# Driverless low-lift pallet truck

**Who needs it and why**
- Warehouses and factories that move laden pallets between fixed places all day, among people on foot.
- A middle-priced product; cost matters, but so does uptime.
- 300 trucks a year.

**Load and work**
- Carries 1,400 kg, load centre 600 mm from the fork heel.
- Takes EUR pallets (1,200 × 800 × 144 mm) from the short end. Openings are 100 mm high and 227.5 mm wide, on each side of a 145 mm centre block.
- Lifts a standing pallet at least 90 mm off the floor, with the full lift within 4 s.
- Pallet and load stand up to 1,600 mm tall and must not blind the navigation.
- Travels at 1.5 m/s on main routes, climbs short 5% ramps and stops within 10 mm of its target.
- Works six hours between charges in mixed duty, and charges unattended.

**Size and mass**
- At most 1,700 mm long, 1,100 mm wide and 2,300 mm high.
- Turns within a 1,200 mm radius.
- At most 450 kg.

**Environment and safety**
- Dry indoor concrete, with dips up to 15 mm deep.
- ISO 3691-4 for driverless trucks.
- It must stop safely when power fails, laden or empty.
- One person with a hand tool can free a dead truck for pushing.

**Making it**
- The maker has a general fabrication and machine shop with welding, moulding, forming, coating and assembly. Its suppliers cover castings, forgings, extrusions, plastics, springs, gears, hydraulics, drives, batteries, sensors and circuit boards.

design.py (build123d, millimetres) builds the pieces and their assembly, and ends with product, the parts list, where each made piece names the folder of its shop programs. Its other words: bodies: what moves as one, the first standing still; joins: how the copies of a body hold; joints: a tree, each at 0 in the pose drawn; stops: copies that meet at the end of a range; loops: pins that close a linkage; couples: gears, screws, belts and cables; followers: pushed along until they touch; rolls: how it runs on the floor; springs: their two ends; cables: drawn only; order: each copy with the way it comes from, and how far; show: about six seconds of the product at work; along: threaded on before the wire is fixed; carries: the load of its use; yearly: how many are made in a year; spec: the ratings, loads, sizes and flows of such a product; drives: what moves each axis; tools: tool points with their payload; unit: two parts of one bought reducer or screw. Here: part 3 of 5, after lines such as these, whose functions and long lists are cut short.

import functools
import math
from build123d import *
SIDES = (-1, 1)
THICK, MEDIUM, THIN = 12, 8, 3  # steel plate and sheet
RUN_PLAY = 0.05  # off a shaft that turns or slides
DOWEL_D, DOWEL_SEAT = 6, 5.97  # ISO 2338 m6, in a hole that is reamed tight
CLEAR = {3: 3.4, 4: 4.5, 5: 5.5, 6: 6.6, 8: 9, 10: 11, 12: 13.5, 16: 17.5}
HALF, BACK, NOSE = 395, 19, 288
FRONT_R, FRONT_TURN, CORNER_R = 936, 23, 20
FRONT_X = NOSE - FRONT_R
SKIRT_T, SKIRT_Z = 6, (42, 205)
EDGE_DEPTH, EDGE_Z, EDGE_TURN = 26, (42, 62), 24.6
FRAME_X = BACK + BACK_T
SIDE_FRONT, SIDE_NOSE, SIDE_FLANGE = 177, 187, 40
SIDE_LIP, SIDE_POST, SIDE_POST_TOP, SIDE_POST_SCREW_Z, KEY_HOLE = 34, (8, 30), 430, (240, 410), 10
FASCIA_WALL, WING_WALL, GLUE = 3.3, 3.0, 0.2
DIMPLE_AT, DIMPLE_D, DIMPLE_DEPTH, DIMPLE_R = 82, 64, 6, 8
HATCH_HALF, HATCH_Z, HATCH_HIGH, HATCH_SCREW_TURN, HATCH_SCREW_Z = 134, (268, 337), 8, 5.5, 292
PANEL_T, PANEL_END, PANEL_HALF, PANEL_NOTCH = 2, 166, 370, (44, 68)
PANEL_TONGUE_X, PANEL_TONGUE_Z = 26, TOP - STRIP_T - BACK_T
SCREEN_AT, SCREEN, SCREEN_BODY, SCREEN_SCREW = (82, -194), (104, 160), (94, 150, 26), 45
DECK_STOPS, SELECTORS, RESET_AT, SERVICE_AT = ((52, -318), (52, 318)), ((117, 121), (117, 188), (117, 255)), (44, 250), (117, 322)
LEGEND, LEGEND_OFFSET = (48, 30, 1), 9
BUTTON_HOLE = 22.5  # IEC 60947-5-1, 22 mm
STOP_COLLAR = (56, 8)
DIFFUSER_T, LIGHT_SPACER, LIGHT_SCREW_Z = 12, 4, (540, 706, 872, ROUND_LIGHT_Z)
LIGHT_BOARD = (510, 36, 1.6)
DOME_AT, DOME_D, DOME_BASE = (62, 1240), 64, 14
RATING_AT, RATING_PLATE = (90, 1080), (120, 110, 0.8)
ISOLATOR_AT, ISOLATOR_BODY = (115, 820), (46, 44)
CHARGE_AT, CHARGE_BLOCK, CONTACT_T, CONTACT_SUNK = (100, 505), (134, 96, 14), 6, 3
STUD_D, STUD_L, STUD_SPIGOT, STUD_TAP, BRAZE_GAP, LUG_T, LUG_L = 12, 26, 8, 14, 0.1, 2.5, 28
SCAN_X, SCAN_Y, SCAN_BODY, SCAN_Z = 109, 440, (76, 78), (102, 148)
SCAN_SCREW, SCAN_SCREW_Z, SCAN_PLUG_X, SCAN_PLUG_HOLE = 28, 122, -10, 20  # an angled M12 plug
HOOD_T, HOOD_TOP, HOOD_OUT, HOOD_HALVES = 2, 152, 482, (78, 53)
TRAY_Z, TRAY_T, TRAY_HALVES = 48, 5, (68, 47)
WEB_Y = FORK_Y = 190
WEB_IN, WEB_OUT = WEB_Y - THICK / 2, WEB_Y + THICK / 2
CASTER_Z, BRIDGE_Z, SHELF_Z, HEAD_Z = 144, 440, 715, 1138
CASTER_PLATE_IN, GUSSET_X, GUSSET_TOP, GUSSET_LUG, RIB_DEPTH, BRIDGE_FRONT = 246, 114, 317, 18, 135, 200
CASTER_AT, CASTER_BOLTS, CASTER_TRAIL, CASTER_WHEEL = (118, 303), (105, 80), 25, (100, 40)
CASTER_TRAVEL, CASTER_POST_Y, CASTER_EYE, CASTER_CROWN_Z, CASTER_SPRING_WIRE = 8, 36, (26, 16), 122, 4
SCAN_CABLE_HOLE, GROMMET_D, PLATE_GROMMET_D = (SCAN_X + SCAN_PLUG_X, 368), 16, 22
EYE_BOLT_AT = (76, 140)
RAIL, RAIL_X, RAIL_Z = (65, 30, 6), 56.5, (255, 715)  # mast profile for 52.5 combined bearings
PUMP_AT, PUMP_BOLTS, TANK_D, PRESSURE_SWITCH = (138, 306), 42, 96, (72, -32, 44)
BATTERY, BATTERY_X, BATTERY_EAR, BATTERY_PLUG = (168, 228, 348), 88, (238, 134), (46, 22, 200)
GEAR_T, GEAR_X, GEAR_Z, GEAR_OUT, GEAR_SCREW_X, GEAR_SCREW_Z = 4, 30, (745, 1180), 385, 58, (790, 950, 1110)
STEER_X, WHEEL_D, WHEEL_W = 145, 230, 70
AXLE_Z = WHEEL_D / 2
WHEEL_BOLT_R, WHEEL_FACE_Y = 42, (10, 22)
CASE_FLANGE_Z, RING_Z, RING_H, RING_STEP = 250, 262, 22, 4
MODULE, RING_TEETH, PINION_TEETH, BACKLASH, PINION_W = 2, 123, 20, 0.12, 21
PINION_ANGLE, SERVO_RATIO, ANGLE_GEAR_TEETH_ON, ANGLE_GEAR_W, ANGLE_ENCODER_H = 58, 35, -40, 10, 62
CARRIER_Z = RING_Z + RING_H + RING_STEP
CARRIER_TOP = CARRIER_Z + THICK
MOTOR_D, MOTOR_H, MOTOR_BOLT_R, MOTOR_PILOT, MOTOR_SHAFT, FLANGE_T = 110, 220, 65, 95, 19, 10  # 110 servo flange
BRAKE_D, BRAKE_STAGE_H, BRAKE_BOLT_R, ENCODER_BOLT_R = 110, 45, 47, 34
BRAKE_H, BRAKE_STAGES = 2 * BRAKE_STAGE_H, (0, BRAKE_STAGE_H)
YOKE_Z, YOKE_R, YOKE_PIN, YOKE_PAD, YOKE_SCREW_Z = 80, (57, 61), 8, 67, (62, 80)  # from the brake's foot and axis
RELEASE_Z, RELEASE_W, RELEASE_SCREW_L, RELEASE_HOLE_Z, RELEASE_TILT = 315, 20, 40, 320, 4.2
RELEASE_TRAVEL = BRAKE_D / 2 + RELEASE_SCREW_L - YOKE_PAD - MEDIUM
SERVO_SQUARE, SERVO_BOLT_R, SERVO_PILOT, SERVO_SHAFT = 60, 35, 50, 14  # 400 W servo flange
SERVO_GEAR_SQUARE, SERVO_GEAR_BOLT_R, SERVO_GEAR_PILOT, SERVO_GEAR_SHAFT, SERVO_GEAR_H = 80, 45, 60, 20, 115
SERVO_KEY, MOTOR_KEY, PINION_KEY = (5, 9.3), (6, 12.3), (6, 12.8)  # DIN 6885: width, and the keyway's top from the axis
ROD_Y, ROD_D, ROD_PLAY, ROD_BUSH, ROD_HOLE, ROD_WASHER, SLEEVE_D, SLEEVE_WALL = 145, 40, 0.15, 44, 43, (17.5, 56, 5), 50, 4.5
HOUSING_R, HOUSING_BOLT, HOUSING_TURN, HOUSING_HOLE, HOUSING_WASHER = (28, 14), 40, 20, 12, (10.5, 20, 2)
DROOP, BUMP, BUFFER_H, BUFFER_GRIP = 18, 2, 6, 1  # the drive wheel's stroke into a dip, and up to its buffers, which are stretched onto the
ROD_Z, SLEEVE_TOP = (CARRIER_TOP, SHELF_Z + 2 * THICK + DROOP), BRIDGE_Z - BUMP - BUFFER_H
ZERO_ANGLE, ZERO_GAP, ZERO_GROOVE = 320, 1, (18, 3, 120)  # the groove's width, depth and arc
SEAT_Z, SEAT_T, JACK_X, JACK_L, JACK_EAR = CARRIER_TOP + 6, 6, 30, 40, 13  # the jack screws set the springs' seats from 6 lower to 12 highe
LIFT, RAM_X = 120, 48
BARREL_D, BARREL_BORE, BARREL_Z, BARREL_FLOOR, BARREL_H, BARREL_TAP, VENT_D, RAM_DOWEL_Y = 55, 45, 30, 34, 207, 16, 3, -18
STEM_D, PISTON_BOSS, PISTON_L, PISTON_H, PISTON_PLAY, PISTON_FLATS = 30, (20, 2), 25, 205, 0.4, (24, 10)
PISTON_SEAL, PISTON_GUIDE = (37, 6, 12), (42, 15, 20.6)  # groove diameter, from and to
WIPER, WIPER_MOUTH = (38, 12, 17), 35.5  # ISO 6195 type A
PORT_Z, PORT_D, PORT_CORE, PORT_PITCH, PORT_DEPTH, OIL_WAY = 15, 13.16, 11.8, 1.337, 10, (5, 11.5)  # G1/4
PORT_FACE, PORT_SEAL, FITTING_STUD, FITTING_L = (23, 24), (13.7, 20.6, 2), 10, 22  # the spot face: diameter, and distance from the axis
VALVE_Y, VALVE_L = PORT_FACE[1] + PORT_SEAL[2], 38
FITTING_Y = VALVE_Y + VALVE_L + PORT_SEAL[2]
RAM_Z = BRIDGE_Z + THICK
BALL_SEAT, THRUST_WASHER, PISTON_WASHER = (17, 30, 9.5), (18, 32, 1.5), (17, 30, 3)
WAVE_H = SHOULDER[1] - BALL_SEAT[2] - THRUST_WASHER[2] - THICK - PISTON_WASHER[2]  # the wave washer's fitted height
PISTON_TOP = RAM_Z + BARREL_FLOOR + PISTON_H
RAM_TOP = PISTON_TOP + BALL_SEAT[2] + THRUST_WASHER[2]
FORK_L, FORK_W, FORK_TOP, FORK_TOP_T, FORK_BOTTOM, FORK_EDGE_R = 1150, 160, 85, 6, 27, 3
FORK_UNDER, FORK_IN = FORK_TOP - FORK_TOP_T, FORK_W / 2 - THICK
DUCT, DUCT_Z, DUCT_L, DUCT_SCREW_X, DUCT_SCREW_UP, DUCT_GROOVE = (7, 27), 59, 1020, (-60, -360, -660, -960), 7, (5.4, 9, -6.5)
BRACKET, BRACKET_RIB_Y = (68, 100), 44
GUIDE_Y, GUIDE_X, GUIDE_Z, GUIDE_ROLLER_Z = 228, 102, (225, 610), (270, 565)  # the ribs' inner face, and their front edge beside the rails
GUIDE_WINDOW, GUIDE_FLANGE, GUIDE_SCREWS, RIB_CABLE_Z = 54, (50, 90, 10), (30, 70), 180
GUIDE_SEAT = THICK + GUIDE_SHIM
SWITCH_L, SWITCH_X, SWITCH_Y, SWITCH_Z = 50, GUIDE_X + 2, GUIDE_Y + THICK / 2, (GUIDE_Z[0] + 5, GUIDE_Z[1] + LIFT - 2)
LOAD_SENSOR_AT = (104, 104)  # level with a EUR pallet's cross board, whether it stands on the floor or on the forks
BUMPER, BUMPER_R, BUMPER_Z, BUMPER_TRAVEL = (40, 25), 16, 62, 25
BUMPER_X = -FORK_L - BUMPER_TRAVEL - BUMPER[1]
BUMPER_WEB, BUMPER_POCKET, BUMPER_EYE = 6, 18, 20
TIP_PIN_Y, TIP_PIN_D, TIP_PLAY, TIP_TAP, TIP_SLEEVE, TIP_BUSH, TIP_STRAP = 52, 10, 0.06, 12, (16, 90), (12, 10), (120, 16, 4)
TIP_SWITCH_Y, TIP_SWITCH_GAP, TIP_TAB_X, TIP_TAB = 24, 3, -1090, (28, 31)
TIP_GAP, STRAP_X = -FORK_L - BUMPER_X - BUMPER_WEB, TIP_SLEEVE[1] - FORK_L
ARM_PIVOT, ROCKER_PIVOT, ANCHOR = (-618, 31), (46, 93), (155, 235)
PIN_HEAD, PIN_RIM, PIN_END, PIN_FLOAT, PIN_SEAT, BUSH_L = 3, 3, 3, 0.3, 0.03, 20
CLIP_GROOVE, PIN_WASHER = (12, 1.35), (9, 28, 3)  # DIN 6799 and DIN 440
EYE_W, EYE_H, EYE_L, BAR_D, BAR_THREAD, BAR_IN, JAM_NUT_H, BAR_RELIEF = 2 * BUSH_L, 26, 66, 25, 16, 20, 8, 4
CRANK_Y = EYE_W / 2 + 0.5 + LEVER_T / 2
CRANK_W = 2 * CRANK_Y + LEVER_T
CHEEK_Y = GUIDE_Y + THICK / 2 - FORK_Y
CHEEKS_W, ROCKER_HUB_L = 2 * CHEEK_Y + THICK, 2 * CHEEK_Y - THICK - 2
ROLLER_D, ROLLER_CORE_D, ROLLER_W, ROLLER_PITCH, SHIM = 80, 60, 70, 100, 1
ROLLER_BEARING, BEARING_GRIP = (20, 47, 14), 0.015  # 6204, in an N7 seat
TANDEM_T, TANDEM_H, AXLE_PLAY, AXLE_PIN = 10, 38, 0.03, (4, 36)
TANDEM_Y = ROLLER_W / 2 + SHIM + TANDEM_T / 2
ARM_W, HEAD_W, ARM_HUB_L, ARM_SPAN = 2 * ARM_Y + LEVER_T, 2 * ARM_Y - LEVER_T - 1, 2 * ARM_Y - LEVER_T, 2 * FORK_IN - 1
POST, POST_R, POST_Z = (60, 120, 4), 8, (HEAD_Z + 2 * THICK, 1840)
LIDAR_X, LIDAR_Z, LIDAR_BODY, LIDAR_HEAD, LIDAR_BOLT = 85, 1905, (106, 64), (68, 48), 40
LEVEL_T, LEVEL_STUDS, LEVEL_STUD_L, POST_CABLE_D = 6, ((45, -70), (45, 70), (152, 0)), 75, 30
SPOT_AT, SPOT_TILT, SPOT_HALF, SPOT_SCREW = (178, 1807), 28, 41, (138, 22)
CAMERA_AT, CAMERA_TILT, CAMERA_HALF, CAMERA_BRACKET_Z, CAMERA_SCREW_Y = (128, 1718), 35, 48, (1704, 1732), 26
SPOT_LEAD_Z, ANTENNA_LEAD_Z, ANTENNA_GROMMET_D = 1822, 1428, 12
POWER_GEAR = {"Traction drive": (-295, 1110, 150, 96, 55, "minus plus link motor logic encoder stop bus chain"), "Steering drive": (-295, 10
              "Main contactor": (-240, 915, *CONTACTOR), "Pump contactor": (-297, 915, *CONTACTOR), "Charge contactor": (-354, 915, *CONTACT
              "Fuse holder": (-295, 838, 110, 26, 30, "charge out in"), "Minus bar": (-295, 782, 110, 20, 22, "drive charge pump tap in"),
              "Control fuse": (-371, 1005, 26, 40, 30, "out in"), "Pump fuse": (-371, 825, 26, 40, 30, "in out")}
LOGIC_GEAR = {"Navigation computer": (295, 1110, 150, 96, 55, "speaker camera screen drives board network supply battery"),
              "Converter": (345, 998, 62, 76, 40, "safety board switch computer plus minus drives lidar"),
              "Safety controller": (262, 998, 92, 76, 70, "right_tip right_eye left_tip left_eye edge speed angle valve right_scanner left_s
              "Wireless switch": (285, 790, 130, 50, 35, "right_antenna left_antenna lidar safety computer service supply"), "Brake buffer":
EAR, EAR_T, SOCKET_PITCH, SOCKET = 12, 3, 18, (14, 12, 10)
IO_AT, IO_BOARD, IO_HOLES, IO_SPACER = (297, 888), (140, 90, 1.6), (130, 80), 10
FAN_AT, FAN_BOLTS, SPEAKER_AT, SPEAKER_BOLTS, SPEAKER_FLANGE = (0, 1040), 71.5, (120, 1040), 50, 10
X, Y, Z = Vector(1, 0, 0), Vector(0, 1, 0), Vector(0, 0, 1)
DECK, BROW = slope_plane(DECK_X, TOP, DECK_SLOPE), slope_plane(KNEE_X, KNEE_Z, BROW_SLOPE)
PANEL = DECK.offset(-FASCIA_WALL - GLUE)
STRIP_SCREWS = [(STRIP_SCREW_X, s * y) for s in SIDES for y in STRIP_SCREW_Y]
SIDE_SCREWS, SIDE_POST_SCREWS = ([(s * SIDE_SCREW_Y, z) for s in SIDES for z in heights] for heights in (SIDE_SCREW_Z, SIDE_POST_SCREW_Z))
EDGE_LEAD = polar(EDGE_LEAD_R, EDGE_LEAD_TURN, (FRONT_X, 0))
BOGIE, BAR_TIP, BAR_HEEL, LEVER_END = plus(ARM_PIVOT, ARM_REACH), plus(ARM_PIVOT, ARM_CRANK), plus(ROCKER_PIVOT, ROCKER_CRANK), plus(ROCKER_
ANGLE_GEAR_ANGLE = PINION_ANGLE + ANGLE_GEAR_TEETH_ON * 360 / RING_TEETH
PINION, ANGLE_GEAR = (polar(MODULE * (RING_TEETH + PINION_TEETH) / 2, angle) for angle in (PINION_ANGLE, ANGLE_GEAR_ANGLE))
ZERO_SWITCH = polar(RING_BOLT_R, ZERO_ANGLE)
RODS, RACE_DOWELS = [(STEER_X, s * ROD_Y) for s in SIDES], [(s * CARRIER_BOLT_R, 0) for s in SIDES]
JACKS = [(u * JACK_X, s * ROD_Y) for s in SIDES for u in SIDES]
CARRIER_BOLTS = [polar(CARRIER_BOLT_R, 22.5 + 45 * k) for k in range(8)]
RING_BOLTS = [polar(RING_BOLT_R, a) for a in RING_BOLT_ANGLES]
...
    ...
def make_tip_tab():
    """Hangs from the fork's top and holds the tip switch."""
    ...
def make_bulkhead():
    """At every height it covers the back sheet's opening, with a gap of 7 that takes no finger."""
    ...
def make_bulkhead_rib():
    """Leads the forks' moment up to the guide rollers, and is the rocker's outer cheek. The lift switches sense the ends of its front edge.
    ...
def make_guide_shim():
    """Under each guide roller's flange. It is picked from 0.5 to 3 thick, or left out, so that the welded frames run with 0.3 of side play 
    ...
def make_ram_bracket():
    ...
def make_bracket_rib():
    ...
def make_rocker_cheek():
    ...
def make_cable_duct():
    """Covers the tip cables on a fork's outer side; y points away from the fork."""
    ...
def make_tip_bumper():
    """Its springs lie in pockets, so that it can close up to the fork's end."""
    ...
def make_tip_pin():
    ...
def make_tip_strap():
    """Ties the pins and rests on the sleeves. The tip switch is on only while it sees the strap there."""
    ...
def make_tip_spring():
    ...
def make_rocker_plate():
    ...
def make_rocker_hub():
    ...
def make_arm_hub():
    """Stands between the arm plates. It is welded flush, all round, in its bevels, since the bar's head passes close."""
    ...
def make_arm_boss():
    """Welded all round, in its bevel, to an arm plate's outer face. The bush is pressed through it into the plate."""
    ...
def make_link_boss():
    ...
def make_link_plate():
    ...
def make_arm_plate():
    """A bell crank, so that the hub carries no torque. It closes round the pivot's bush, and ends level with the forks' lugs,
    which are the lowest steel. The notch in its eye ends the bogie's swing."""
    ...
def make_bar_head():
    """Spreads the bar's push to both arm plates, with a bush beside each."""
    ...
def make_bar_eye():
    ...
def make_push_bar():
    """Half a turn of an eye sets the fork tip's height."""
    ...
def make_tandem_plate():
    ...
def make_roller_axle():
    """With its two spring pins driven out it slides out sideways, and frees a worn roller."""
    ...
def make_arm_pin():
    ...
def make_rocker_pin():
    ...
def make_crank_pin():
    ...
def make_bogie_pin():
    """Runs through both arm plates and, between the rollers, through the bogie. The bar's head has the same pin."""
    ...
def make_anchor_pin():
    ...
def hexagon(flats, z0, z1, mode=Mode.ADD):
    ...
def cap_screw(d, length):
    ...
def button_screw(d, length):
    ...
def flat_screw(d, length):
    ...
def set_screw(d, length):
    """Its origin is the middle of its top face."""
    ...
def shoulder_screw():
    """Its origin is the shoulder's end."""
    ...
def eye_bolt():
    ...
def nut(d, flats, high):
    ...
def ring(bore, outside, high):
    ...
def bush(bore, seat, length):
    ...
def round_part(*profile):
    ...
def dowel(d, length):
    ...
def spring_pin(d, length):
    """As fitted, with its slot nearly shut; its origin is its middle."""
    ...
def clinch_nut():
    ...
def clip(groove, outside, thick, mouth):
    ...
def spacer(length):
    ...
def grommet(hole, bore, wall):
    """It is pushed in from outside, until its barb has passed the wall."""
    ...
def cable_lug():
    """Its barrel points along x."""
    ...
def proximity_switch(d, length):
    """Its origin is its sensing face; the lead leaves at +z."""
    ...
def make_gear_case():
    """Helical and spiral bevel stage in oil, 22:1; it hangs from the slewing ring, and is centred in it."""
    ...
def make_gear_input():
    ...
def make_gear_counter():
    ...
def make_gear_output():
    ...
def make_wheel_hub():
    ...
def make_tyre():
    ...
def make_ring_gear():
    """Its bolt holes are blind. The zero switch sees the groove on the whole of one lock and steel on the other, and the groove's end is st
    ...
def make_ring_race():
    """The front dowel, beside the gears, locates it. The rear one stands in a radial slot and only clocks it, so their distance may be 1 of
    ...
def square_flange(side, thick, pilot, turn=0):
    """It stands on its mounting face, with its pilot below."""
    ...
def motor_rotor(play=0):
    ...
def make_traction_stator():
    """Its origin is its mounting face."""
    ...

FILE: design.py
def make_traction_rotor():
    with BuildPart() as rotor:
        add(motor_rotor())
        disc(MOTOR_SHAFT - 0.02, -38, -12)
        keyway(MOTOR_KEY, -36, -14, Mode.ADD)
        hexagon(16, MOTOR_H, MOTOR_H + BRAKE_STAGE_H + 20)
        disc(8, MOTOR_H, MOTOR_H + BRAKE_H + 16)
    return rotor.part


def make_brake():
    """Two stages, each with its own disc, springs and coil; the yoke's trunnions open both."""
    with BuildPart() as brake:
        for z in BRAKE_STAGES:
            disc(BRAKE_D, z, z + BRAKE_STAGE_H)
            chamfer(brake.edges().sort_by(Axis.Z)[-1], 2)
            disc(82, z + 6, z + 14.2, mode=Mode.SUBTRACT)
        with Locations(at((0, 0, YOKE_Z), Y)):
            Cylinder(YOKE_PIN / 2, 2 * YOKE_R[1])
        disc(28, 0, BRAKE_H, mode=Mode.SUBTRACT)
        disc(CLEAR[5], 0, BRAKE_H, BRAKE_BOLTS, Mode.SUBTRACT)
        disc(3, BRAKE_H - 9, BRAKE_H, ENCODER_BOLTS, Mode.SUBTRACT)
    return brake.part


def make_brake_yoke():
    """Its first degree is free play, so that the brake still closes as its linings wear."""
    (inner, outer), low, high = YOKE_R, YOKE_Z - YOKE_PIN, YOKE_Z + YOKE_PIN
    with BuildPart() as yoke:
        disc(2 * outer, low, high)
        block((-YOKE_PIN, outer), (-outer, outer), (low, high), Mode.INTERSECT)
        block((0, YOKE_PAD), (-RELEASE_W / 2, RELEASE_W / 2), (YOKE_SCREW_Z[0] - 8, high))
        disc(2 * inner, 0, high, mode=Mode.SUBTRACT)
        holes(YOKE_PIN + RUN_PLAY, 2 * outer + 2, [at((0, outer + 1, YOKE_Z), Y)])
        holes(6, YOKE_PAD, [at((YOKE_PAD, 0, z), X) for z in YOKE_SCREW_Z])
    return yoke.part


def make_brake_disc():
    with BuildPart() as lining:
        disc(80, 6.1, 14.1)
        hexagon(16.05, 0, 20, Mode.SUBTRACT)
    return lining.part


def make_encoder():
    with BuildPart() as encoder:
        with BuildSketch():
            SlotCenterToCenter(2 * ENCODER_BOLT_R, 12, rotation=90)
            circles(CLEAR[3], ENCODER_BOLTS)
        extrude(amount=2)
        disc(58, 0, 36)
        disc(8.2, 0, 18, mode=Mode.SUBTRACT)
    return encoder.part


def make_angle_encoder():
    """Reads the slewing ring itself, for the safety controller. Its origin is its mounting face."""
    with BuildPart() as encoder:
        add(square_flange(SERVO_SQUARE, 8, SERVO_PILOT, 45))
        disc(58, 8, ANGLE_ENCODER_H)
        add(angle_shaft(RUN_PLAY), mode=Mode.SUBTRACT)
        disc(CLEAR[5], 0, 8, SERVO_BOLTS, Mode.SUBTRACT)
    return encoder.part


def angle_shaft(play=0):
    return turned([(0, -24), (5 + play, -24), (5 + play, 20 - play), (9 + play, 20 - play), (9 + play, 26 + play), (0, 26 + play)])


def make_angle_gear():
    with BuildPart() as gear:
        extrude(gear_outline(PINION_TEETH).moved(Pos(0, 0, -22 - ANGLE_GEAR_W)), ANGLE_GEAR_W, dir=Z)
        add(angle_shaft())
    return gear.part


def steering_output(play=0):
    return turned([(0, -16), (15 + play, -16), (15 + play, 30 - play), (30 + 10 * play, 30 - play), (30 + 10 * play, 58 + play), (0, 58 + play)])


def steering_input(play=0):
    return turned([(0, 58.5 - 20 * play), (11 + play, 58.5 - 20 * play), (11 + play, 80 - play), (14 + play, 80 - play), (14 + play, 90 + play), (11 + play, 90 + play), (11 + play, SERVO_GEAR_H - 4), (0, SERVO_GEAR_H - 4)])

def make_steering_gearbox():
    """Its origin is its mounting face; the motor's flange is turned by 45 degrees."""
    with BuildPart() as case:
        add(square_flange(SERVO_GEAR_SQUARE, FLANGE_T, SERVO_GEAR_PILOT))
        disc(SERVO_GEAR_SQUARE - 2, FLANGE_T, SERVO_GEAR_H)
        for room in (steering_output(RUN_PLAY), steering_input(RUN_PLAY)):
            add(room, mode=Mode.SUBTRACT)
        disc(SERVO_PILOT, SERVO_GEAR_H - 4, SERVO_GEAR_H, mode=Mode.SUBTRACT)
        disc(CLEAR[6], 0, FLANGE_T, SERVO_GEAR_BOLTS, Mode.SUBTRACT)
        disc(5, SERVO_GEAR_H - 14, SERVO_GEAR_H, SERVO_BOLTS, Mode.SUBTRACT)
    return case.part


def make_steering_output():
    low = -16 - PINION_W
    with BuildPart() as shaft:
        add(steering_output())
        disc(SERVO_GEAR_SHAFT - 0.02, low + 0.5, -16)
        keyway((PINION_KEY[0] - 0.02, PINION_KEY[1]), low + 2, -17, Mode.ADD)
        disc(6, low, low + 17, mode=Mode.SUBTRACT)
    return shaft.part


def make_steering_input():
    with BuildPart() as sun:
        add(steering_input())
        disc(SERVO_SHAFT, SERVO_GEAR_H - 31, SERVO_GEAR_H, mode=Mode.SUBTRACT)
        keyway(SERVO_KEY, SERVO_GEAR_H - 31, SERVO_GEAR_H)
    return sun.part


def servo_rotor(play=0):
    return turned([(0, -30), (SERVO_SHAFT / 2 + play, -30), (SERVO_SHAFT / 2 + play, 18 - play), (15 + 10 * play, 18 - play), (15 + 10 * play, 80 + play), (5 + play, 80 + play), (5 + play, 95 + play), (0, 95 + play)])


def make_steering_stator():
    with BuildPart() as motor:
        add(square_flange(SERVO_SQUARE, 8, SERVO_PILOT, 45))
        with BuildSketch(Plane.XY.offset(8)):
            RegularPolygon(SERVO_SQUARE / 2, 8, major_radius=False, rotation=22.5)
        extrude(amount=92)
        disc(54, 100, 122)
        add(servo_rotor(RUN_PLAY), mode=Mode.SUBTRACT)
        disc(CLEAR[5], 0, 8, SERVO_BOLTS, Mode.SUBTRACT)
    return motor.part


def make_steering_rotor():
    with BuildPart() as rotor:
        add(servo_rotor())
        keyway(SERVO_KEY, -28, -6, Mode.ADD)
    return rotor.part


def make_power_pack():
    """Tank below, manifold with its valves, motor above; its origin is the manifold's underside."""
    with BuildPart() as pack:
        with BuildSketch():
            RectangleRounded(104, 104, 4)
        extrude(amount=50)
        add(turned([(0, -122), (TANK_D / 2 - 8, -122), (TANK_D / 2, -114), (TANK_D / 2, 0), (40, 0), (40, 186), (34, 192), (0, 192)]))
        with Locations(at((26, -52, 26), -Y)):
            Cylinder(17, 44, align=UP)  # lowering valve
        with Locations(at((-14, -52, 38), -Y)):
            Cylinder(9, 16, align=UP)  # pressure port, G1/4
        with Locations(at((52, 4, 26), X)):
            hexagon(22, 0, 12)  # flow regulator
        x, y, top = PRESSURE_SWITCH
        block((52, x + 9), (y - 11, y + 11), (top - 30, top))  # pressure switch
        disc(10, 192, 204, [(0, s * 18) for s in SIDES])
        disc(6, 0, 16, corners(2 * PUMP_BOLTS, 2 * PUMP_BOLTS), Mode.SUBTRACT)
    return pack.part


def make_guide_roller():
    """It goes in from outside, through the rib's window. Its origin is in the rib's inner face; roller and stud are drawn as one"""
    pilot, (wide, high, thick) = GUIDE_WINDOW / 2 - 0.1, GUIDE_FLANGE
    with BuildPart() as roller:
        with BuildSketch(Plane.XY.offset(GUIDE_SEAT)):
            RectangleRounded(wide, high, 4)
            circles(CLEAR[8], corners(*GUIDE_SCREWS))
        extrude(amount=thick)
        add(turned([(0, -25.7), (17, -25.7), (17, -24), (24.25, -24), (26.25, -22), (26.25, -6), (24.25, -4), (15, -4), (15, 1), (pilot - 1, 1), (pilot, 2), (pilot, GUIDE_SEAT), (0, GUIDE_SEAT)]))
    return roller.part


def make_burst_valve():
    """It is screwed into the ram itself, and shuts if the oil runs out faster than the regulator lets it."""
    with BuildPart() as valve:
        hexagon(19, 0, VALVE_L)
        disc(PORT_D, -FITTING_STUD, 0)
        disc(PORT_D, VALVE_L - FITTING_STUD - 2, VALVE_L, mode=Mode.SUBTRACT)
        disc(OIL_WAY[0], -FITTING_STUD, VALVE_L, mode=Mode.SUBTRACT)
    return valve.part


def make_hose_fitting():
    with BuildPart() as fitting:
        hexagon(19, 0, 8)
        disc(PORT_D, -FITTING_STUD, 0)
        disc(14, 8, FITTING_L)
        disc(5, -FITTING_STUD, FITTING_L, mode=Mode.SUBTRACT)
    return fitting.part


# Bought wheels


def make_caster_top():
    with BuildPart() as top:
        with BuildSketch():
            RectangleRounded(CASTER_BOLTS[0] + 22, CASTER_BOLTS[1] + 22, 8)
            circles(CLEAR[8], corners(*CASTER_BOLTS))
        extrude(amount=-5)
        add(turned([(0, -5), (20, -5), (20, -9), (23, -12), (20, -15), (0, -15)]))
    return top.part


def make_caster_fork():
    """The axle slides on its two posts, from their heads to their shoulders. Its origin is on the floor."""
    (eye_d, eye_h), posts = CASTER_EYE, [(-CASTER_TRAIL, s * CASTER_POST_Y) for s in SIDES]
    low = (CASTER_WHEEL[0] - eye_h) / 2
    with BuildPart() as fork:
        with BuildSketch(Plane.XY.offset(CASTER_CROWN_Z)):
            add(lever((posts[0], eye_d / 2), ((0, 0), 32), (posts[1], eye_d / 2)))
        extrude(amount=CASTER_Z - 5.1 - CASTER_CROWN_Z)
        cut_turned([(0, -5), (20.05, -5), (20.05, -9), (23.05, -12), (20.05, -15.05), (0, -15.05)], [(0, 0, CASTER_Z)])
        disc(16, low + eye_h + CASTER_TRAVEL, CASTER_CROWN_Z, posts)
        disc(12 - RUN_PLAY, low, CASTER_CROWN_Z, posts)
        disc(18, low - 4, low, posts)
    return fork.part


def make_caster_axle():
    (eye_d, eye_h), eyes = CASTER_EYE, [(0, s * CASTER_POST_Y) for s in SIDES]
    with BuildPart() as axle:
        with Locations(at((0, 0, 0), Y)):
            Cylinder(7.5, 2 * CASTER_POST_Y)
        with Locations(*[at((0, s * (CASTER_WHEEL[1] / 2 + 0.5), 0), s * Y) for s in SIDES]):
            Cylinder(10, 2, align=UP)
        disc(eye_d, -eye_h / 2, eye_h / 2, eyes)
        disc(12, -eye_h / 2, eye_h / 2, eyes, Mode.SUBTRACT)
    return axle.part


def wheel(d, w, bore, edge):
    with BuildPart(mode=Mode.PRIVATE) as piece:
        Cylinder(d / 2, w)
        fillet(piece.edges().filter_by(GeomType.CIRCLE), edge)
        Cylinder(bore / 2, w, mode=Mode.SUBTRACT)
    return piece.part


def make_caster_wheel():
    return wheel(*CASTER_WHEEL, 15 + RUN_PLAY, 6)


def make_load_roller():
    return wheel(ROLLER_D, ROLLER_W, ROLLER_CORE_D, 3)


def make_roller_core():
    with BuildPart() as core:
        Cylinder(ROLLER_CORE_D / 2, ROLLER_W)
        Cylinder(ROLLER_BEARING[1] / 2 - 3, ROLLER_W, mode=Mode.SUBTRACT)
        holes(ROLLER_BEARING[1] - BEARING_GRIP, ROLLER_BEARING[2], [at((0, 0, s * ROLLER_W / 2), s * Z) for s in SIDES])
    return core.part


# Bought electrics


def make_battery():
    """Its origin is the middle of its rear lower edge."""
    deep, wide, high = BATTERY
    with BuildPart() as battery:
        block((0, deep), (-wide / 2, wide / 2), (0, high))
        fillet(battery.edges().filter_by(Axis.Z), 6)
        with BuildSketch():
            with Locations((BATTERY_EAR[0] - BATTERY_X, 0)):
                RectangleRounded(28, 2 * BATTERY_EAR[1] + 26, 5)
            circles(CLEAR[8], [(BATTERY_EAR[0] - BATTERY_X, s * BATTERY_EAR[1]) for s in SIDES])
        extrude(amount=4)
        block((70, 86), (-55, 55), (high, high + 30))  # handle
        block((70, 86), (-45, 45), (high, high + 20), Mode.SUBTRACT)
        x, out, z = BATTERY_PLUG
        block((x - 25, x + 25), (-wide / 2 - out, -wide / 2), (z - 25, z + 25))  # keyed plug, for power and signals
    return battery.part


def gear_unit(y, z, w, h, depth, names, fins=0):
    """A cased unit with an ear above and below, and keyed sockets on its face; its origin is the middle of its back."""
    face, sockets = depth - SOCKET[2], list(gear_sockets(0, 0, w, h, depth, names).values())
    with BuildPart(mode=Mode.PRIVATE) as unit:
        with BuildSketch():
            RectangleRounded(w, h + 2 * EAR, 3)
            circles(CLEAR[4], gear_screws(0, 0, w, h, depth, names))
        extrude(amount=EAR_T)
        block((-w / 2, w / 2), (-h / 2, h / 2), (0, face))
        chamfer(unit.faces().sort_by(Axis.Z)[-1].edges(), 1)
        with Locations(*[(u, v, face) for u, v in sockets]):
            Box(*SOCKET, align=UP)
        for k in range(fins):
            x = (k + 0.5) * w / fins - w / 2
            block((x - 1.5, x + 1.5), (sockets[-1][1] + 14, h / 2 - 4), (face, depth))
    return unit.part


def make_fan():  # frame and impeller are drawn as one
    with BuildPart() as fan:
        with BuildSketch():
            RectangleRounded(80, 80, 4)
            Circle(38, mode=Mode.SUBTRACT)
            Circle(17)
            with PolarLocations(27, 7):
                Rectangle(26, 3, rotation=20)
            circles(4, corners(FAN_BOLTS, FAN_BOLTS))
        extrude(amount=25)
    return fan.part


def make_speaker():
    with BuildPart() as speaker:
        with BuildSketch():
            RectangleRounded(64, 64, 6)
            circles(4, corners(SPEAKER_BOLTS, SPEAKER_BOLTS))
        extrude(amount=SPEAKER_FLANGE)
        add(turned([(0, SPEAKER_FLANGE), (28, SPEAKER_FLANGE), (18, 22), (18, 34), (0, 34)]))
        add(turned([(0, 0), (26, 0), (8, 12), (0, 12)]), mode=Mode.SUBTRACT)
    return speaker.part


def panel_device(*head, stem=44):
    """A 22 mm device; its origin is on the face that bears it."""
    return round_part(*head, (11, 0), (11, -22), (10, -22), (10, -stem), (0, -stem))


def make_stop_button():
    with BuildPart() as button:
        add(panel_device((0, 22), (14, 21.5), (19, 19), (20, 15), (20, 9), (14, 7), (14, 0), stem=50))
    return button.part


def make_stop_collar():
    d, high = STOP_COLLAR
    return round_part((BUTTON_HOLE / 2, 0), (d / 2, 0), (d / 2, high - 3), (d / 2 - 3, high), (BUTTON_HOLE / 2, high))


def make_selector():
    with BuildPart() as selector:
        add(panel_device((0, 12), (13, 12), (15, 10), (15, 0)))
        with BuildSketch(Plane.XY.offset(12)):
            SlotOverall(28, 8)
        extrude(amount=13)
    return selector.part


def make_isolator():
    """It is fitted from inside, in the side wall, where no load hides it."""
    d, deep = ISOLATOR_BODY
    with BuildPart() as isolator:
        add(turned([(0, 8), (11, 8), (11, -THIN), (d / 2, -THIN), (d / 2, -deep), (0, -deep)]))
        with BuildSketch(Plane.XY.offset(8)):
            SlotOverall(21, 7)
        extrude(amount=9)
    return isolator.part


def make_push_button():
    return panel_device((0, 7), (11, 7), (11, 6), (14, 6), (15, 5), (15, 0))


def make_service_socket():
    return panel_device((0, 9), (10, 9), (11, 8), (11, 4), (14, 4), (14, 0))


def make_legend_plate():
    with BuildPart() as plate:
        with BuildSketch():
            with Locations((LEGEND_OFFSET, 0)):
                RectangleRounded(*LEGEND[:2], 3)
            circles(BUTTON_HOLE, [(0, 0)])
        extrude(amount=LEGEND[2])
    return plate.part


def make_rating_plate():
    with BuildPart() as plate:
        with BuildSketch():
            RectangleRounded(*RATING_PLATE[:2], 4)
        extrude(amount=RATING_PLATE[2])
    return plate.part


def make_dome_lamp():
    base, r = DOME_D / 2, DOME_D / 2 - 2
    with BuildPart() as lamp:
        with BuildSketch(Plane.XZ):
            with BuildLine():
                Polyline((r, DOME_BASE), (base, DOME_BASE), (base, 0), (11, 0), (11, -20), (0, -20), (0, DOME_BASE + r))
                RadiusArc((0, DOME_BASE + r), (r, DOME_BASE), r)
            make_face()
        revolve()
    return lamp.part


def make_screen():
    with BuildPart() as screen:
        with BuildSketch():
            RectangleRounded(*SCREEN, 3)
        extrude(amount=2)
        with BuildSketch():
            RectangleRounded(*SCREEN_BODY[:2], 2)
        extrude(amount=-SCREEN_BODY[2])
        disc(4, -SCREEN_BODY[2], 9 - SCREEN_BODY[2], [(0, s * SCREEN_SCREW) for s in SIDES], Mode.SUBTRACT)
    return screen.part


def make_scanner():
    """It hangs head down; its origin is on the skirt's face, at floor level."""
    wide, deep = SCAN_BODY
    with BuildPart() as scanner:
        block((-wide / 2, wide / 2), (HOOD_T, HOOD_T + deep), SCAN_Z)
        fillet(scanner.edges().filter_by(Axis.Z).group_by(Axis.Y)[-1], 20)
        holes(5, 9, [at((s * SCAN_SCREW, HOOD_T, SCAN_SCREW_Z), -Y) for s in SIDES])
    return scanner.part


def make_scanner_window():
    low = TRAY_Z + TRAY_T + 4
    return round_part((0, low), (24, low), (26, low + 2), (26, low + 6), (22, low + 8), (28, SCAN_Z[0]), (0, SCAN_Z[0]))


def make_safety_edge():
    with BuildPart() as edge:
        with BuildSketch(Plane.XZ.rotated((0, 0, -EDGE_TURN))) as section:
            with Locations((FRONT_R + GLUE, EDGE_Z[0])):
                Rectangle(EDGE_DEPTH, EDGE_Z[1] - EDGE_Z[0], align=Align.MIN)
            fillet(section.vertices().group_by(Axis.X)[-1], 7)
        revolve(revolution_arc=2 * EDGE_TURN)
    return edge.part


def make_lidar():
    side, high = LIDAR_BODY
    with BuildPart() as lidar:
        with BuildSketch():
            RectangleRounded(side, side, 12)
        extrude(amount=high)
        chamfer(lidar.faces().sort_by(Axis.Z)[-1].edges(), 7)
        disc(5, 0, 10, corners(2 * LIDAR_BOLT, 2 * LIDAR_BOLT), Mode.SUBTRACT)
    return lidar.part


def make_lidar_window():
    d, high = LIDAR_HEAD
    return round_part((0, 0), (d / 2, 0), (d / 2 - 2, high), (0, high))


def make_lidar_lid():
    r = LIDAR_HEAD[0] / 2 + 5
    return round_part((0, 0), (r, 0), (r, 2), (r - 8, 4), (0, 4))


def make_spot_lamp():
    """It shines along z and tilts about y."""
    with BuildPart() as lamp:
        with BuildSketch(Plane.XY.offset(-22)):
            SlotOverall(2 * SPOT_HALF - 4, 50, rotation=90)
        extrude(amount=58)
        fillet(lamp.faces().sort_by(Axis.Z)[0].edges(), 10)
        with Locations(at((0, 0, 0), Y)):
            Cylinder(9, 2 * SPOT_HALF)
        holes(5, 10, [at((0, s * SPOT_HALF, 0), s * Y) for s in SIDES])
        disc(30, 33, 36, [(0, s * 16.5) for s in SIDES], Mode.SUBTRACT)
    return lamp.part


def make_depth_camera():
    with BuildPart() as camera:
        with BuildSketch(Plane.XZ):
            with Locations((0, 6)):
                RectangleRounded(26, 36, 5)
        extrude(amount=CAMERA_HALF, both=True)
        holes(4, 9, [at((0, s * CAMERA_HALF, 0), s * Y) for s in SIDES])
        disc(12, 23, 24, [(0, y) for y in (-28, 0, 28)], Mode.SUBTRACT)
    return camera.part


def make_antenna():
    return round_part((0, 51), (11, 51), (14, 48), (15, 0), (6, 0), (6, -14), (0, -14))


# Places


def pair(x, y, z):
    return [Pos(x, s * y, z) for s in SIDES]


def in_forks(point, offsets=(0,), turn=0):
    """Places at (x, z) in both forks, offset from their middles and turned up by an angle."""
    return [Pos(point[0], s * FORK_Y + u, point[1]) * Rot(0, -turn, 0) for s in SIDES for u in offsets]


def across_forks(point, *starts):
    """Places of round pieces that lie along +y in both forks, from each start."""
    return [at((point[0], s * FORK_Y + u, point[1]), Y) for s in SIDES for u in starts]


def pin_heads(point, grip, side=1):
    """On the forks' outer sides, or with side -1 on their inner ones."""
    return [at((point[0], s * (FORK_Y + side * grip / 2), point[1]), side * s * Y) for s in SIDES]


def pin_ends(point, grip, mouth=Z, side=1):
    return [at((point[0], s * (FORK_Y - side * (grip / 2 + PIN_FLOAT)), point[1]), -side * s * Y, mouth) for s in SIDES]


def both(u):
    return -u, u


def on_drive(points, z, out=Z):
    return [at((STEER_X + x, y, z), out) for x, y in points]


def bearing_of(a, b):
    return math.degrees(math.atan2(b[1] - a[1], b[0] - a[0]))


DRIVE, SERVO = Pos(STEER_X, 0, 0), Pos(STEER_X + PINION[0], PINION[1], CARRIER_TOP)
ANGLE_ENCODER = Pos(STEER_X + ANGLE_GEAR[0], ANGLE_GEAR[1], CARRIER_TOP)
PINION_TURN = Rot(0, 0, PINION_ANGLE + 180)
HOUSINGS = [Pos(*rod, z + THICK) * Rot(0, 0, s * HOUSING_TURN) for z in (BRIDGE_Z, SHELF_Z) for s, rod in zip(SIDES, RODS)]
HOUSING_WASHERS = [p * Pos(u, 0, THICK) for p in HOUSINGS for u in both(HOUSING_BOLT)]
CASTER_AXLES = pair(CASTER_AT[0] - CASTER_TRAIL, CASTER_AT[1], CASTER_WHEEL[0] / 2)
CASTER_SPRINGS = [p * Pos(0, y, CASTER_EYE[1] / 2) for p in CASTER_AXLES for y in both(CASTER_POST_Y)]
MOTOR_TOP, RELEASE_X = CARRIER_TOP + MOTOR_H, STEER_X + YOKE_PAD
SIDE_POSTS = [Pos(x, s * (HALF - SKIRT_T), CASTER_Z + THICK) * Rot(0, 0, 90 - 90 * s) for s in SIDES for x in (FRAME_X + THIN + SIDE_POST[0] / 2, SIDE_FRONT - THIN - SIDE_POST[0] / 2)]
BAR_ANGLE, LINK_ANGLE = bearing_of(BAR_TIP, BAR_HEEL), bearing_of(LEVER_END, ANCHOR)
BAR_WAY = Vector(BAR_HEEL[0] - BAR_TIP[0], 0, BAR_HEEL[1] - BAR_TIP[1]).normalized()
ROLLERS = [(BOGIE[0] + u, s * FORK_Y, BOGIE[1]) for s in SIDES for u in both(ROLLER_PITCH / 2)]
ROLLER_ENDS = [at((x, y + s * ROLLER_W / 2, z), -s * Y) for x, y, z in ROLLERS for s in SIDES]
AXLE_PINS = [Pos(x, y + u, z) for x, y, z in ROLLERS for u in both(TANDEM_Y)]
EYE_BUSHES = [p for point, wide in ((BAR_HEEL, EYE_W), (LEVER_END, EYE_W), (BAR_TIP, HEAD_W)) for p in across_forks(point, -wide / 2, wide / 2 - BUSH_L)]
BAR_EYES, BAR_HEADS = in_forks(BAR_HEEL, turn=BAR_ANGLE + 180), in_forks(BAR_TIP, turn=BAR_ANGLE)
PIN_WASHERS = pin_ends(ARM_PIVOT, FORK_W) + pin_ends(ROCKER_PIVOT, CHEEKS_W)
PIN_CLIPS = pin_ends(BAR_HEEL, CRANK_W, side=-1) + pin_ends(LEVER_END, CRANK_W) + pin_ends(BAR_TIP, ARM_W, -Z) + pin_ends(ANCHOR, EYE_W, X) + pin_ends(BOGIE, ARM_W, -X)
TIP_PINS = [(s * FORK_Y + u, BUMPER_Z) for s in SIDES for u in both(TIP_PIN_Y)]
GUIDE_ROLLERS = [at((RAIL_X, s * GUIDE_Y, z), s * Y) for s in SIDES for z in GUIDE_ROLLER_Z]
SCANNERS = [Pos(SCAN_X, s * HALF, 0) * Rot(0, 0, 90 * s - 90) for s in SIDES]
CHARGE = Plane((CHARGE_AT[0], -HALF, CHARGE_AT[1]), x_dir=X, z_dir=-Y).location
STUD_ENDS = [CHARGE * at((u, v, CHARGE_BLOCK[2] - CONTACT_SUNK - STUD_L), -Z) for u, v in CONTACTS]
SPOT, CAMERA = (Pos(x, 0, z) * Rot(0, 90 + tilt, 0) for (x, z), tilt in ((SPOT_AT, SPOT_TILT), (CAMERA_AT, CAMERA_TILT)))
DIMPLE = BROW.location * Pos(DIMPLE_AT, 0, -DIMPLE_DEPTH)
STOPS = [PANEL.location * Pos(u, v) for u, v in DECK_STOPS] + [DIMPLE]
SWITCHES = [PANEL.location * Pos(u, v) for u, v in (*SELECTORS, RESET_AT)]
SERVICE = PANEL.location * Pos(*SERVICE_AT)
DOMES = [at((DOME_AT[0], s * HALF, DOME_AT[1]), s * Y) for s in SIDES]
ISOLATOR = at((ISOLATOR_AT[0], HALF, ISOLATOR_AT[1]), Y)
RING_NUTS = [p * at((0, 0, -t), -Z) for p, t in zip([*STOPS, *SWITCHES, SERVICE, *DOMES], [PANEL_T] * 2 + [FASCIA_WALL] + [PANEL_T] * 5 + [THIN] * 2)] + [ISOLATOR]
CLINCH_NUTS = [at((FRAME_X + THIN, y, z), X) for y, z in SIDE_SCREWS] + [at((x, y, PANEL_TONGUE_Z - PANEL_T), -Z) for x, y in STRIP_SCREWS]
PLATE_GROMMETS = [*pair(*SCAN_CABLE_HOLE, CASTER_Z), Pos(*EDGE_LEAD, CASTER_Z)]
DIFFUSER_X = NOSE + 1 - DIFFUSER_T
LIGHT_X = DIFFUSER_X - LIGHT_SPACER - LIGHT_BOARD[2]
GEAR_FACE = GEAR_X + GEAR_T
GEAR = POWER_GEAR | LOGIC_GEAR
GEAR_PLACES = {name: at((GEAR_FACE, *unit[:2]), X) for name, unit in GEAR.items()}
HATCH_SCREWS = [on_front(FRONT_R, s * HATCH_SCREW_TURN, HATCH_SCREW_Z) for s in SIDES]
SWITCH_NUTS = [*(at((GUSSET_X + t, -SWITCH_Y, z), X) for t, z in zip((THICK, MEDIUM), SWITCH_Z)),
               *(at((TIP_TAB_X + MEDIUM, y + TIP_SWITCH_Y, BUMPER_Z), X) for y in both(FORK_Y))]
TIP_SWITCHES = [at((STRAP_X - TIP_SWITCH_GAP, y + TIP_SWITCH_Y, BUMPER_Z), -X) for y in both(FORK_Y)]
LEVEL_NUT_H = 5.2

if __name__ == "__main__":
    web, caster_plate, gusset, rail = make_web(), make_caster_plate(), make_gusset(), make_guide_rail()
    tray, hood, scanner, scanner_window = make_scanner_tray(), make_scanner_hood(), make_scanner(), make_scanner_window()
    caster_top, caster_fork, caster_axle, caster_wheel = make_caster_top(), make_caster_fork(), make_caster_axle(), make_caster_wheel()
    caster_spring = tube(CASTER_EYE[0], CASTER_SPRING_WIRE, CASTER_CROWN_Z - CASTER_SPRINGS[0].position.Z)
    guide_rod, drive_spring, rod_housing, guide_roller, bulkhead_rib = make_guide_rod(), make_drive_spring(), make_rod_housing(), make_guide_roller(), make_bulkhead_rib()
    fork_top, inner_side, outer_side, tip_plate, cheek, rib = make_fork_top(), make_inner_fork_side(), make_outer_fork_side(), make_tip_plate(), make_rocker_cheek(), make_bracket_rib()
    duct, tip_bumper, tip_pin, tip_spring, tip_sleeve, tip_tab, tip_strap = make_cable_duct(), make_tip_bumper(), make_tip_pin(), make_tip_spring(), make_tip_sleeve(), make_tip_tab(), make_tip_strap()
    rocker_plate, rocker_hub, link_plate, link_boss, bar_eye, push_bar = make_rocker_plate(), make_rocker_hub(), make_link_plate(), make_link_boss(), make_bar_eye(), make_push_bar()
    arm_hub, arm_boss, arm_plate, bar_head, tandem, axle, roller, bogie_pin = make_arm_hub(), make_arm_boss(), make_arm_plate(), make_bar_head(), make_tandem_plate(), make_roller_axle(), make_load_roller(), make_bogie_pin()
    side_post, rod_sleeve, spring_seat, jack_screw, brake_disc = make_side_post(), make_rod_sleeve(), make_spring_seat(), set_screw(8, JACK_L), make_brake_disc()
    roller_core, axle_pin, sheet_nut, guide_shim = make_roller_core(), spring_pin(*AXLE_PIN), clinch_nut(), make_guide_shim()
    antenna_grommet, plate_grommet = grommet(ANTENNA_GROMMET_D, 3.5, POST[2]), grommet(PLATE_GROMMET_D, 16, THICK)
    arm_pin, rocker_pin, crank_pin, anchor_pin, pin_clip = make_arm_pin(), make_rocker_pin(), make_crank_pin(), make_anchor_pin(), clip(CLIP_GROOVE[0], 23, 1.3, 10.2)
    antenna_wing, antenna, top_strip, power_contact, pilot_contact = make_antenna_wing(), make_antenna(), make_top_strip(), make_power_contact(), make_pilot_contact()
    contact_stud, lug, lifting_eye, legend_plate, locating_dowel = make_contact_stud(), cable_lug(), eye_bolt(), make_legend_plate(), dowel(DOWEL_D, 20)
    stop_button, stop_collar, selector, dome = make_stop_button(), make_stop_collar(), make_selector(), make_dome_lamp()
    switch_m12, sensor_m18, io_spacer, contactor = proximity_switch(12, SWITCH_L), proximity_switch(18, 40), spacer(IO_SPACER), gear_unit(*GEAR["Main contactor"])

    level_stud = round_part((0, 0), (2.4, 0), (3, -0.6), (3, 0.6 - LEVEL_STUD_L), (2.4, -LEVEL_STUD_L), (0, -LEVEL_STUD_L))
    magnet, lens = round_part((0, 0), (5, 0), (5, 3), (0, 3)), round_part((0, 0), (15, 0), (15, 3), (8, 4.5), (0, 5))
    assembly = Compound(children=[
        *[p * web for p in pair(0, WEB_Y, 0)],  # Web
        Pos(0, 0, BRIDGE_Z) * make_bridge(),  # Bridge-1
        Pos(FRAME_X, 0, BRIDGE_Z) * make_bridge_rib(),  # Bridge rib-1
        Pos(0, 0, SHELF_Z) * make_battery_shelf(),  # Battery shelf-1
        Pos(0, 0, HEAD_Z) * make_head_plate(),  # Head plate-1
        *[p * lifting_eye for p in pair(*EYE_BOLT_AT, HEAD_Z + THICK)],  # Eye bolt
        *[Pos(0, 0, CASTER_Z + THICK / 2) * Rot(90 - 90 * s, 0, 0) * caster_plate for s in SIDES],  # Caster plate
        *[Pos(GUSSET_X + THICK / 2, 0, 0) * Rot(0, 0, 90 - 90 * s) * gusset for s in SIDES],  # Gusset
        *[Pos(RAIL_X, s * WEB_OUT, RAIL_Z[0]) * Rot(0, 0, 90 - 90 * s) * rail for s in SIDES],  # Guide rail
        *[p * side_post for p in SIDE_POSTS],  # Side post
        Pos(GUSSET_X, -WEB_OUT, SWITCH_Z[1]) * make_switch_tab(),  # Switch tab-1
        Pos(0, 0, BRIDGE_Z) * make_pump_shelf(),  # Pump shelf-1
        Pos(0, 0, HATCH_SCREW_Z) * make_front_tie(),  # Front tie-1
        Location() * make_skirt(),  # Skirt-1
        Location() * make_lower_band(),  # Lower band-1
        *[p * Pos(0, 0, TRAY_Z) * tray for p in SCANNERS],  # Scanner tray
        *[p * Pos(0, 0, HOOD_TOP) * hood for p in SCANNERS],  # Scanner hood
        *[p * scanner for p in SCANNERS],  # Scanner
        *[p * Pos(0, SCAN_Y - HALF, 0) * scanner_window for p in SCANNERS],  # Scanner window
        *[p * at((u, -SKIRT_T, SCAN_SCREW_Z), -Y) * cap_screw(5, 16) for p in SCANNERS for u in both(SCAN_SCREW)],  # Scanner screw
        Pos(FRONT_X, 0, 0) * make_safety_edge(),  # Safety edge-1
        *[p * plate_grommet for p in PLATE_GROMMETS],  # Plate grommet
        *[p * caster_top for p in pair(*CASTER_AT, CASTER_Z)],  # Caster top
        *[p * caster_fork for p in pair(*CASTER_AT, 0)],  # Caster fork
        *[p * caster_axle for p in CASTER_AXLES],  # Caster axle
        *[p * caster_spring for p in CASTER_SPRINGS],  # Caster spring
        *[at(p.position, Y) * caster_wheel for p in CASTER_AXLES],  # Caster wheel
        *[at((x, s * y, CASTER_Z - 5), -Z) * cap_screw(8, 16) for s in SIDES for x, y in corners(*CASTER_BOLTS, CASTER_AT)],  # Caster screw
        *[p * rod_housing for p in HOUSINGS],  # Rod housing
        *[p * bush(ROD_D, ROD_BUSH, THICK) for p in HOUSINGS],  # Rod bush
        *[p * ring(*HOUSING_WASHER) for p in HOUSING_WASHERS],  # Housing washer
        *[p * Pos(0, 0, HOUSING_WASHER[2]) * cap_screw(10, 25) for p in HOUSING_WASHERS],  # Housing screw
        DRIVE * Pos(0, 0, CARRIER_Z) * make_carrier(),  # Carrier-1
        *[p * guide_rod for p in pair(STEER_X, ROD_Y, ROD_Z[0])],  # Guide rod
        *[at((STEER_X, y, CARRIER_Z), -Z) * cap_screw(16, 35) for y in both(ROD_Y)],  # Foot screw
        *[p * rod_sleeve for p in pair(STEER_X, ROD_Y, CARRIER_TOP)],  # Rod sleeve
        *[p * jack_screw for p in on_drive(JACKS, SEAT_Z - JACK_L, -Z)],  # Jack screw
        *[p * nut(8, 13, 6.8) for p in on_drive(JACKS, CARRIER_Z, -Z)],  # Jack nut
        *[p * spring_seat for p in pair(STEER_X, ROD_Y, SEAT_Z)],  # Spring seat
        *[p * drive_spring for p in pair(STEER_X, ROD_Y, SEAT_Z + SEAT_T)],  # Drive spring
        *[p * ring(ROD_D - BUFFER_GRIP, SLEEVE_D, BUFFER_H) for p in pair(STEER_X, ROD_Y, SLEEVE_TOP)],  # Buffer
        *[p * ring(*ROD_WASHER) for p in pair(STEER_X, ROD_Y, ROD_Z[1])],  # Rod washer
        *[p * cap_screw(16, 30) for p in pair(STEER_X, ROD_Y, ROD_Z[1] + ROD_WASHER[2])],  # Rod screw
        DRIVE * make_ring_race(),  # Ring race-1
        *[p * locating_dowel for p in on_drive(RACE_DOWELS, CARRIER_Z - 10)],  # Race dowel
        DRIVE * make_ring_gear(),  # Ring gear-1
        *[p * cap_screw(8, 30) for p in on_drive(CARRIER_BOLTS, CARRIER_TOP)],  # Race screw
        DRIVE * make_gear_case(),  # Gear case-1
        DRIVE * make_gear_input(),  # Gear input-1
        DRIVE * make_gear_counter(),  # Gear countershaft-1
        DRIVE * make_gear_output(),  # Gear output-1
        *[p * cap_screw(8, 25) for p in on_drive(RING_BOLTS, CASE_FLANGE_Z, -Z)],  # Ring screw
        DRIVE * make_wheel_hub(),  # Wheel hub-1
        DRIVE * make_tyre(),  # Tyre-1
        *[at((STEER_X + x, WHEEL_FACE_Y[0], AXLE_Z + z), -Y) * cap_screw(10, 25) for x, z in WHEEL_BOLTS],  # Wheel screw
        Pos(STEER_X, 0, CARRIER_TOP) * make_traction_stator(),  # Traction stator-1
        Pos(STEER_X, 0, CARRIER_TOP) * make_traction_rotor(),  # Traction rotor-1
        *[p * cap_screw(8, 20) for p in on_drive(MOTOR_BOLTS, CARRIER_TOP + FLANGE_T)],  # Motor screw
        Pos(STEER_X, 0, MOTOR_TOP) * make_brake(),  # Brake-1
        *[Pos(STEER_X, 0, MOTOR_TOP + z) * brake_disc for z in BRAKE_STAGES],  # Brake disc
        Pos(STEER_X, 0, MOTOR_TOP) * make_brake_yoke(),  # Brake yoke-1
        *[p * cap_screw(5, 100) for p in on_drive(BRAKE_BOLTS, MOTOR_TOP + BRAKE_H)],  # Brake screw
        Pos(RELEASE_X, 0, 0) * make_release_lever(),  # Release lever-1
        *[at((RELEASE_X + MEDIUM, 0, MOTOR_TOP + z), X) * cap_screw(6, 16) for z in YOKE_SCREW_Z],  # Yoke screw
        at((RELEASE_X + MEDIUM + RELEASE_TRAVEL, 0, RELEASE_Z), X) * cap_screw(8, RELEASE_SCREW_L),  # Release screw-1
        Pos(STEER_X, 0, MOTOR_TOP + BRAKE_H) * make_encoder(),  # Encoder-1
        *[p * cap_screw(3, 8) for p in on_drive(ENCODER_BOLTS, MOTOR_TOP + BRAKE_H + 2)],  # Encoder screw
        SERVO * make_steering_gearbox(),  # Steering gearbox-1
        SERVO * PINION_TURN * make_steering_output(),  # Steering output-1
        SERVO * make_steering_input(),  # Steering input-1
        *[SERVO * Pos(x, y, FLANGE_T) * cap_screw(6, 20) for x, y in SERVO_GEAR_BOLTS],  # Gearbox screw
        SERVO * Pos(0, 0, SERVO_GEAR_H) * make_steering_stator(),  # Steering stator-1
        SERVO * Pos(0, 0, SERVO_GEAR_H) * make_steering_rotor(),  # Steering rotor-1
        *[SERVO * Pos(x, y, SERVO_GEAR_H + 8) * cap_screw(5, 16) for x, y in SERVO_BOLTS],  # Servo screw
        SERVO * PINION_TURN * Pos(0, 0, -16 - PINION_W) * make_pinion(),  # Pinion-1
        SERVO * at((0, 0, -16 - PINION_W), -Z) * ring(6.6, 25, 2),  # Pinion washer-1
        SERVO * at((0, 0, -18 - PINION_W), -Z) * cap_screw(6, 16),  # Pinion screw-1
        ANGLE_ENCODER * make_angle_encoder(),  # Angle encoder-1
        ANGLE_ENCODER * Rot(0, 0, ANGLE_GEAR_ANGLE + 180) * make_angle_gear(),  # Angle gear-1
        *[ANGLE_ENCODER * Pos(x, y, 8) * cap_screw(5, 16) for x, y in SERVO_BOLTS],  # Angle screw
        DRIVE * Pos(*ZERO_SWITCH, RING_Z + RING_H + ZERO_GAP) * switch_m12,  # Zero switch-1
        DRIVE * Pos(*ZERO_SWITCH, CARRIER_TOP) * nut(12, 17, 4),  # Zero nut-1
        Pos(RAM_X, RAM_DOWEL_Y, BRIDGE_Z) * locating_dowel,  # Ram dowel-1
        Pos(RAM_X, 0, RAM_Z) * make_ram_foot(),  # Ram foot-1
        Pos(RAM_X, 0, RAM_Z) * make_ram_barrel(),  # Ram barrel-1
        Pos(RAM_X, 0, RAM_Z + BARREL_FLOOR) * make_piston(),  # Piston-1
        Pos(RAM_X, 0, RAM_Z + BARREL_FLOOR + PISTON_SEAL[1]) * ring(PISTON_SEAL[0] - 1, BARREL_BORE + 1, 4),  # Piston seal-1
        Pos(RAM_X, 0, RAM_Z + BARREL_FLOOR + PISTON_GUIDE[1]) * ring(PISTON_GUIDE[0], BARREL_BORE - RUN_PLAY, 5.5),  # Guide strip-1
        Pos(RAM_X, 0, RAM_Z + BARREL_H) * make_ram_gland(),  # Ram gland-1
        Pos(RAM_X, 0, RAM_Z + BARREL_H + WIPER[1]) * ring(STEM_D - 0.8, WIPER[0], 4),  # Wiper-1
        *[at((RAM_X, y, RAM_Z + PORT_Z), Y) * ring(*PORT_SEAL) for y in (PORT_FACE[1], VALVE_Y + VALVE_L)],  # Port washer
        at((RAM_X, VALVE_Y, RAM_Z + PORT_Z), Y) * make_burst_valve(),  # Burst valve-1
        at((RAM_X, FITTING_Y, RAM_Z + PORT_Z), Y) * make_hose_fitting(),  # Hose fitting-1
        at((RAM_X, 0, BRIDGE_Z), -Z) * cap_screw(12, 25),  # Ram screw-1
        Pos(RAM_X, 0, PISTON_TOP) * ring(*BALL_SEAT),  # Ball seat-1
        Pos(RAM_X, 0, PISTON_TOP + BALL_SEAT[2]) * ring(*THRUST_WASHER),  # Thrust washer-1
        Pos(RAM_X, 0, RAM_TOP + THICK) * ring(*PISTON_WASHER),  # Piston washer-1
        Pos(RAM_X, 0, RAM_TOP + THICK + PISTON_WASHER[2]) * ring(*PISTON_WASHER[:2], WAVE_H),  # Wave washer-1
        Pos(RAM_X, 0, PISTON_TOP) * shoulder_screw(),  # Piston screw-1
        Pos(*PUMP_AT, BRIDGE_Z + MEDIUM) * make_power_pack(),  # Power pack-1
        *[at((x, y, BRIDGE_Z), -Z) * cap_screw(6, 20) for x, y in corners(2 * PUMP_BOLTS, 2 * PUMP_BOLTS, PUMP_AT)],  # Pack screw
        *[at((SWITCH_X, -SWITCH_Y, z), X) * switch_m12 for z in SWITCH_Z],  # Lift switch
        Location() * make_bulkhead(),  # Bulkhead-1
        *[p * fork_top for p in pair(0, FORK_Y, FORK_UNDER)],  # Fork top
        *[p * inner_side for p in pair(0, FORK_Y - FORK_IN - THICK / 2, 0)],  # Inner fork side
        *[p * outer_side for p in pair(0, FORK_Y + FORK_IN + THICK / 2, 0)],  # Outer fork side
        *[p * tip_plate for p in pair(-FORK_L, FORK_Y, 0)],  # Tip plate
        *[at((-FORK_L, y, z), X) * tip_sleeve for y, z in TIP_PINS],  # Tip sleeve
        *[at((x, y, z), X) * bush(TIP_PIN_D, *TIP_BUSH) for y, z in TIP_PINS for x in (-FORK_L, STRAP_X - TIP_BUSH[1])],  # Tip bush
        *[Pos(TIP_TAB_X, y + TIP_SWITCH_Y, 0) * tip_tab for y in both(FORK_Y)],  # Tip tab
        *[p * cheek for p in pair(0, FORK_Y - CHEEK_Y, 0)],  # Rocker cheek
        *[p * bulkhead_rib for p in pair(0, FORK_Y + CHEEK_Y, 0)],  # Bulkhead rib
        Pos(0, 0, RAM_TOP) * make_ram_bracket(),  # Ram bracket-1
        *[p * rib for p in pair(THICK, BRACKET_RIB_Y, RAM_TOP)],  # Bracket rib
        *[p * Pos(0, 0, THICK) * guide_shim for p in GUIDE_ROLLERS],  # Guide shim
        *[p * guide_roller for p in GUIDE_ROLLERS],  # Guide roller
        *[p * Pos(u, v, GUIDE_SEAT + GUIDE_FLANGE[2]) * cap_screw(8, 20) for p in GUIDE_ROLLERS for u, v in corners(*GUIDE_SCREWS)],  # Guide screw
        at((1, *LOAD_SENSOR_AT), X) * sensor_m18,  # Load sensor-1
        *[Pos(-DUCT_L / 2, s * (FORK_Y + FORK_W / 2), DUCT_Z) * Rot(0, 0, 90 - 90 * s) * duct for s in SIDES],  # Cable duct
        *[at((x, s * (FORK_Y + FORK_W / 2 + DUCT[0]), DUCT_Z + DUCT_SCREW_UP), s * Y) * flat_screw(4, 12) for s in SIDES for x in DUCT_SCREW_X],  # Duct screw
        *[p * tip_bumper for p in pair(BUMPER_X, FORK_Y, BUMPER_Z)],  # Tip bumper
        *[at((BUMPER_X + BUMPER_WEB, y, z), X) * tip_pin for y, z in TIP_PINS],  # Tip pin
        *[at((BUMPER_X + BUMPER_WEB, y, z), X) * tip_spring for y, z in TIP_PINS],  # Tip spring
        *[at((BUMPER_X, y, z), -X) * button_screw(5, 16) for y, z in TIP_PINS],  # Tip screw
        *[p * tip_strap for p in pair(STRAP_X, FORK_Y, BUMPER_Z)],  # Tip strap
        *[at((STRAP_X + TIP_STRAP[2], y, z), X) * cap_screw(5, 12) for y, z in TIP_PINS],  # Strap screw
        *[at((-FORK_L - 14, s * FORK_Y, BUMPER_Z), X) * sensor_m18 for s in SIDES],  # Tip sensor
        *[p * switch_m12 for p in TIP_SWITCHES],  # Tip switch
        *[p * nut(12, 17, 4) for p in SWITCH_NUTS],  # Switch nut
        *[at(p, X) * nut(18, 24, 4) for p in [(THICK, *LOAD_SENSOR_AT), *((THICK - FORK_L, y, BUMPER_Z) for y in both(FORK_Y))]],  # Sensor nut
        *[p * rocker_plate for p in in_forks(ROCKER_PIVOT, both(CRANK_Y))],  # Rocker plate
        *[p * rocker_hub for p in across_forks(ROCKER_PIVOT, -ROCKER_HUB_L / 2)],  # Rocker hub
